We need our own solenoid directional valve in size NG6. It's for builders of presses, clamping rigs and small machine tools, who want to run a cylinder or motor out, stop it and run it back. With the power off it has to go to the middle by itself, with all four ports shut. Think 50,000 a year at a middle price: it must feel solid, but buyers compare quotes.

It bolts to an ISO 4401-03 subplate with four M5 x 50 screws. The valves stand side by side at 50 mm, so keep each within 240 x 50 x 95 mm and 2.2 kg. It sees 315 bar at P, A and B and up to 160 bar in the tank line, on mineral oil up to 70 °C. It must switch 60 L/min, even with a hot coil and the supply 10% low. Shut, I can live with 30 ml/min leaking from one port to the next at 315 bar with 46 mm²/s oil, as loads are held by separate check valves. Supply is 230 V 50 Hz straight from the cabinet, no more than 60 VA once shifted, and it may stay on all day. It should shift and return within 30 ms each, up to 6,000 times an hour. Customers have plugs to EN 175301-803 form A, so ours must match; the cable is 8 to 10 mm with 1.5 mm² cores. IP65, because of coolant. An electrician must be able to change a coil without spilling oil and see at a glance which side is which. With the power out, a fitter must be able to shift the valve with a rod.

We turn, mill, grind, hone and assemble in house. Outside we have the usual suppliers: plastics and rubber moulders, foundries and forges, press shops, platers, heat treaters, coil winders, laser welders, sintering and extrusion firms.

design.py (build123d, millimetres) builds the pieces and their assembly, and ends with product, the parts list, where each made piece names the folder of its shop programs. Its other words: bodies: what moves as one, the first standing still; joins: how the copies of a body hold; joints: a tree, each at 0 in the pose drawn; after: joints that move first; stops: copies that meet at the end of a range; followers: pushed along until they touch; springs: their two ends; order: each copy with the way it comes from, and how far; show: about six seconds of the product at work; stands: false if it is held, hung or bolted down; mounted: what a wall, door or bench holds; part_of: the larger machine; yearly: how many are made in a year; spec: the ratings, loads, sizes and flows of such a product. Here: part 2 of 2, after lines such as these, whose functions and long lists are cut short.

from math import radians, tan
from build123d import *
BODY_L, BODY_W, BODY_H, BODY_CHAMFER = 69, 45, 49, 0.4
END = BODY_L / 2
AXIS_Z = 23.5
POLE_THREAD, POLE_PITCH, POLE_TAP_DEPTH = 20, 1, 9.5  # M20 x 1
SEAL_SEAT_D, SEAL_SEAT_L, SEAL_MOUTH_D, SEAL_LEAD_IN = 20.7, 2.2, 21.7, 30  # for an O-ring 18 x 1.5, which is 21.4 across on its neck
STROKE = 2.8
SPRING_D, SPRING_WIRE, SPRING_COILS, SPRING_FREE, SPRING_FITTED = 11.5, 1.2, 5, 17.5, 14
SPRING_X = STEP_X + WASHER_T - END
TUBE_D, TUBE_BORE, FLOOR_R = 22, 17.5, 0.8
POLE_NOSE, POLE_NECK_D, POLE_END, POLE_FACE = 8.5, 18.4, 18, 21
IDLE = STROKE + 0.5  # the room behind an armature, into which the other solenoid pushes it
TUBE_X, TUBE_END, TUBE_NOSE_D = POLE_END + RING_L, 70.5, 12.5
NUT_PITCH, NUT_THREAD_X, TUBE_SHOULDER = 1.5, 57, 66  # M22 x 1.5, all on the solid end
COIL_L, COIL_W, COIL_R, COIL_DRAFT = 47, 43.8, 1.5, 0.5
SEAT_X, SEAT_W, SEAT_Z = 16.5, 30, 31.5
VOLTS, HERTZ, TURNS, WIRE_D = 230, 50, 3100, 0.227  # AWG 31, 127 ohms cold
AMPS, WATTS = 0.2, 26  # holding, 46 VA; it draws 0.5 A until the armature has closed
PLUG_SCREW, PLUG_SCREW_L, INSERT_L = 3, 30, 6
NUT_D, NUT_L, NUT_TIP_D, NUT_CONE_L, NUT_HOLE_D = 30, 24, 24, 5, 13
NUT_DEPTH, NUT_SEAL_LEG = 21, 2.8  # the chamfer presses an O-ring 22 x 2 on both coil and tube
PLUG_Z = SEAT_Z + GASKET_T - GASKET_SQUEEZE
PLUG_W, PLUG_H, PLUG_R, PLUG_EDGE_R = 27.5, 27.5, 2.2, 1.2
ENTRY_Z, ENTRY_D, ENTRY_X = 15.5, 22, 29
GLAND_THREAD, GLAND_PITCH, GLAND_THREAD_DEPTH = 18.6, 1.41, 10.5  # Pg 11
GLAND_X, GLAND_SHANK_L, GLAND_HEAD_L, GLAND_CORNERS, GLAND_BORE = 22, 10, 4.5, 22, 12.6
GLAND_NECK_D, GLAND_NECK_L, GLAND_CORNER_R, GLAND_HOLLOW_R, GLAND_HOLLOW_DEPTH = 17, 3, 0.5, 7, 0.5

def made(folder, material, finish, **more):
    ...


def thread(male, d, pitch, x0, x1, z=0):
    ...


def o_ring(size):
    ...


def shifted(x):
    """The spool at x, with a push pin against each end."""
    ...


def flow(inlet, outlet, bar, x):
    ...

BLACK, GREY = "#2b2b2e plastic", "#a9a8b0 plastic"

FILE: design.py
BODY_THREADS = [thread(False, POLE_THREAD, POLE_PITCH, s * (END - SEAL_SEAT_L), s * (END - POLE_TAP_DEPTH), AXIS_Z) for s in (-1, 1)]
NUT_THREAD = thread(False, TUBE_D, NUT_PITCH, NUT_THREAD_X - COIL_L, NUT_DEPTH - 1)
ENTRY_THREAD = thread(False, GLAND_THREAD, GLAND_PITCH, ENTRY_X, ENTRY_X - GLAND_THREAD_DEPTH, ENTRY_Z)
GLAND_NUT_THREAD = thread(True, GLAND_THREAD, GLAND_PITCH, 0, GLAND_SHANK_L - GLAND_NECK_L)
joins = [[f"Port O-ring-{n}", "Body-1", "press"] for n in (1, 2, 3, 4)]  # 3% larger than their recesses
order, springs = [{"put": ["Body-1"]}, {"put": ["Spool-1"], "from": [1, 0, 0], "travel": 70}], []
bodies, joints, stops, followers = {"frame": ["Body-1"], "spool": ["Spool-1"]}, [], [], []

for n, side, s, colour in ((1, "a", -1, "Grey"), (2, "b", 1, "Black")):
    out, back, up = [s, 0, 0], [-s, 0, 0], [0, 0, 1]
    blades = [f"Power blade-{2 * n - k}" for k in (0, 1)]
    contacts, saddles, terminals = ([f"{piece}-{3 * n - k}" for k in (0, 1, 2)] for piece in ("Contact", "Terminal saddle", "Terminal screw"))

    def put(piece, way=None, travel=0):
        return {"put": piece if isinstance(piece, list) else [f"{piece}-{n}"], **({"from": way, "travel": travel} if way else {})}

    joins += [[f"Spacer ring-{n}", f"{piece}-{n}", "weld"] for piece in ("Guide tube", "Pole piece")]  # square butts, held in line by collets and laser-welded flush through the whole wall
    joins += [[f"Shading ring-{n}", f"Pole piece-{n}", "press"]]
    joins += [[f"Push pin-{n}", f"Armature-{n}", "press"], [f"Winding-{n}", f"Bobbin-{n}", "linked"], [f"Earth blade-{n}", f"Yoke plate-{n}", "solder"]]
    joins += [[blade, f"Winding-{n}", "solder"] for blade in blades]
    joins += [[f"Coil case-{n}", copy, "overmould"] for copy in
              blades + [f"{piece}-{n}" for piece in ("Bobbin", "Winding", "Yoke", "Yoke plate", "Yoke washer", "Earth blade", "Threaded insert")]]
    joins += [[copy, f"Contact carrier-{n}", "press"] for copy in contacts]  # the barb holds it, and the fit only steadies it
    joins += [[f"Contact carrier-{n}", f"{colour} plug housing-1", "snap"]]

    bodies |= {f"washer {side}": [f"Centring washer-{n}"], f"armature {side}": [f"Armature-{n}", f"Push pin-{n}"],
               f"override {side}": [f"Override pin-{n}", f"Override O-ring-{n}"]}
    slide = {"type": "slide", "on": "frame", "at": [s * END, 0, AXIS_Z]}
    pulled = shifted(-s * STROKE)
    joints += [{"name": f"washer {side}", **slide, "moves": f"washer {side}", "axis": out, "range": [0, IDLE]},
               {"name": f"armature {side}", **slide, "moves": f"armature {side}", "axis": out, "range": [-STROKE, IDLE],
                "after": {joint: x for joint, x in pulled.items() if joint != f"armature {side}"}, "holds_by": "load"},  # it only pushes, and floats when idle
               {"name": f"override {side}", **slide, "moves": f"override {side}", "axis": back, "range": [0, IDLE + STROKE],
                "after": pulled, "holds_by": "load"}]  # past its idle travel it pushes the armature
    stops += [{"joint": f"washer {side}", "at": 0, "between": [f"Centring washer-{n}", "Body-1"]},
              {"joint": "spool", "at": s * IDLE, "between": ["Spool-1", f"Push pin-{n}"]},
              {"joint": f"armature {side}", "at": -STROKE, "between": [f"Armature-{n}", f"Pole piece-{n}"]},
              {"joint": f"armature {side}", "at": IDLE, "between": [f"Armature-{n}", f"Override pin-{n}"]},
              {"joint": f"override {side}", "at": 0, "between": [f"Override pin-{n}", f"Guide tube-{n}"]}]
    followers += [{"joint": f"washer {side}", "between": [f"Centring washer-{n}", "Spool-1"], "toward": -1}]
    springs += [{"copy": f"Centring spring-{n}", "from": [f"washer {side}", [s * (END + SPRING_X), 0, AXIS_Z]],
                 "to": ["frame", [s * (END + SPRING_X + SPRING_FITTED), 0, AXIS_Z]]}]

    order += [
        put("Centring washer", out, 15), put("Centring spring", out, 15),
        {"group": f"tube {side}", "steps": [
            put("Guide tube"), put("Spacer ring", back, 10),
            {"group": f"override {side}", "steps": [put("Override pin"), put("Override O-ring", out, 12)]}, put([f"@override {side}"], back, 55),
            {"group": f"armature {side}", "steps": [put("Armature"), put("Push pin", back, 12)]}, put([f"@armature {side}"], back, 35),
            {"group": f"pole {side}", "steps": [put("Pole piece"), put("Shading ring", out, 5)]}, put([f"@pole {side}"], back, 35), put("Tube O-ring", back, 10)]},
        put([f"@tube {side}"], out, 20),
        {"group": f"coil {side}", "steps": [
            put("Bobbin"), {"put": [f"Winding-{n}"], "in_place": "wound"}, put(blades, out, 20), put("Yoke washer", out, 5),
            {"group": f"earth {side}", "steps": [put("Yoke plate"), put("Earth blade", out, 5)]}, put([f"@earth {side}"], back, 10),
            put("Yoke", out, 45), put("Threaded insert", up, 15),
            put("Coil case", back, 50)]},
        put("Coil O-ring", out, 75), put([f"@coil {side}"], out, 75), put("Nut O-ring", out, 30), put("Coil nut", out, 30),
        {"group": f"plug {side}", "steps": [
            put("Contact carrier"), put(contacts, up, 16), put(saddles, up, 5), put(terminals, up, 8), put([f"{colour} plug housing-1"], up, 22),
            put("Grommet", out, 20), put("Gland washer", out, 12), put([f"{colour} gland nut-1"], out, 12)]},
        put("Plug gasket", up, 15), put([f"@plug {side}"], up, 15), put("Sealing washer", up, 6), put("Plug screw", up, 40)]

order += [{"put": ["Nameplate-1"], "from": [0, 0, 1], "travel": 45}, {"put": ["Nameplate screw-1", "Nameplate screw-2"], "from": [0, 0, 1], "travel": 10},
          {"put": [f"Port O-ring-{n}" for n in (1, 2, 3, 4)], "from": [0, 0, -1], "travel": 5}]

product = {
    "name": "NG6 solenoid directional valve",
    "yearly": 50000,
    "pieces": {
        "Body": made("body", "cast iron GJL-300", "blackened steel", threads=BODY_THREADS),
        "Nameplate": made("nameplate", "aluminium 5052-H32", "aluminium"),
        "Spool": made("spool", "case-hardening steel 16MnCr5", "steel"),
        "Centring washer": made("centring_washer", "steel DC01", "steel"),
        "Centring spring": made("centring_spring", "spring steel", "steel"),
        "Pole piece": made("pole", "stainless steel 430", "stainless steel", threads=[thread(True, POLE_THREAD, POLE_PITCH, -POLE_NOSE, -SEAL_SEAT_L)]),
        "Spacer ring": made("spacer_ring", "stainless steel 316LN", "stainless steel"),
        "Guide tube": made("guide_tube", "stainless steel 430", "stainless steel",
                           threads=[thread(True, TUBE_D, NUT_PITCH, TUBE_SHOULDER - TUBE_X, NUT_THREAD_X - TUBE_X)]),
        "Shading ring": made("shading_ring", "copper", "copper"),
        "Armature": made("armature", "stainless steel 430", "nickel"),
        "Push pin": made("push_pin", "stainless steel 304", "stainless steel"),
        "Override pin": made("override_pin", "stainless steel 303", "stainless steel"),
        "Bobbin": made("bobbin", "PPS-GF40", BLACK),
        "Winding": made("winding", "copper winding", "copper"),
        "Yoke": made("yoke", "steel DC01", "steel"),
        "Yoke plate": made("yoke_plate", "steel DC01", "steel"),
        "Yoke washer": made("yoke_washer", "steel DC01", "steel"),
        "Power blade": made("power_blade", "brass C260", "tin"),
        "Earth blade": made("earth_blade", "brass C260", "tin"),
        "Coil case": made("coil_case", "epoxy moulding compound", BLACK),
        "Coil nut": made("coil_nut", "PA6-GF30", BLACK, threads=[NUT_THREAD]),
        "Plug gasket": made("plug_gasket", "rubber NBR", "black rubber"),
        "Contact carrier": made("contact_carrier", "PA6-GF30 V0", BLACK),
        "Contact": made("contact", "brass C260", "tin", flexible=True),
        "Terminal saddle": made("saddle", "steel DC01", "zinc steel"),
        "Grey plug housing": made("plug_housing", "PA6-GF30", GREY, threads=[ENTRY_THREAD]),
        "Black plug housing": made("plug_housing", "PA6-GF30", BLACK, threads=[ENTRY_THREAD]),
        "Grey gland nut": made("gland_nut", "PA6-GF30", GREY, threads=[GLAND_NUT_THREAD]),
        "Black gland nut": made("gland_nut", "PA6-GF30", BLACK, threads=[GLAND_NUT_THREAD]),
        "Grommet": {"bought": "gland sealing ring Pg 11", "material": "rubber NBR", "finish": "black rubber", "grams": 1.3},
        "Gland washer": {"bought": "gland pressure washer Pg 11", "material": "steel", "finish": "zinc steel", "grams": 0.6},
        "Nameplate screw": {"bought": "ISO7045 M2.5x5"},
        "Terminal screw": {"bought": "ISO7045 M2.5x4"},
        "Plug screw": {"bought": f"ISO7045 M{PLUG_SCREW}x{PLUG_SCREW_L}"},
        "Sealing washer": {"bought": f"NYLON M{PLUG_SCREW}"},
        "Threaded insert": {"bought": f"INSERT M{PLUG_SCREW}x{INSERT_L}"},
        "Port O-ring": o_ring("9.25x1.78"),
        "Tube O-ring": o_ring("18x1.5"),
        "Override O-ring": o_ring("3.1x1.6"),
        "Coil O-ring": o_ring("28x2"),
        "Nut O-ring": o_ring("22x2"),
    },
    "bodies": bodies,
    "joins": joins,
    "joints": [{"name": "spool", "type": "slide", "on": "frame", "moves": "spool", "at": [0, 0, AXIS_Z], "axis": [1, 0, 0], "range": [-IDLE, IDLE],
                "after": {"armature a": IDLE, "armature b": IDLE}}, *joints],
    "stops": stops,
    "followers": followers,
    "springs": springs,
    "order": order,
    "show": [*[{"move": shifted(x), "seconds": 0.7} for x in (STROKE, 0, -STROKE, 0)],
             *[{"move": {"override a": push, **shifted(x)}, "seconds": 0.8} for push, x in ((IDLE, 0), (IDLE + STROKE, STROKE), (IDLE, 0), (0, 0))]],
    "part_of": "hydraulic manifold",
    "stands": False,
    "mounted": ["Body-1"],
    "spec": {
        "size": [2 * (END + COIL_L + NUT_L), BODY_W, AXIS_Z + PLUG_Z + PLUG_H], "grams": 1990, "volts": VOLTS,
        "watts": WATTS,  # one coil, holding; the two are never on together
        "ip": 65,  # with a cable of 8 to 10 in each gland
        "mates": [["Body-1", "NG6 valve"], *[[f"{piece}-{n}", face, [s * (END + SEAT_X), 0, AXIS_Z + z], [0, 0, -1]] for n, s in ((1, -1), (2, 1))
                                             for piece, face, z in (("Coil case", "coil A", SEAT_Z), ("Contact carrier", "coil plug A", PLUG_Z))]],
        "loads": [{"in": "Body-1", "bar": 350}, *[{"in": f"{piece}-{n}", "bar": 210} for piece in ("Pole piece", "Spacer ring", "Guide tube") for n in (1, 2)]],
        "flows": [flow("P", "B", 350, STROKE), flow("A", "T", 210, STROKE), flow("P", "A", 350, -STROKE), flow("B", "T", 210, -STROKE)],
    },
}
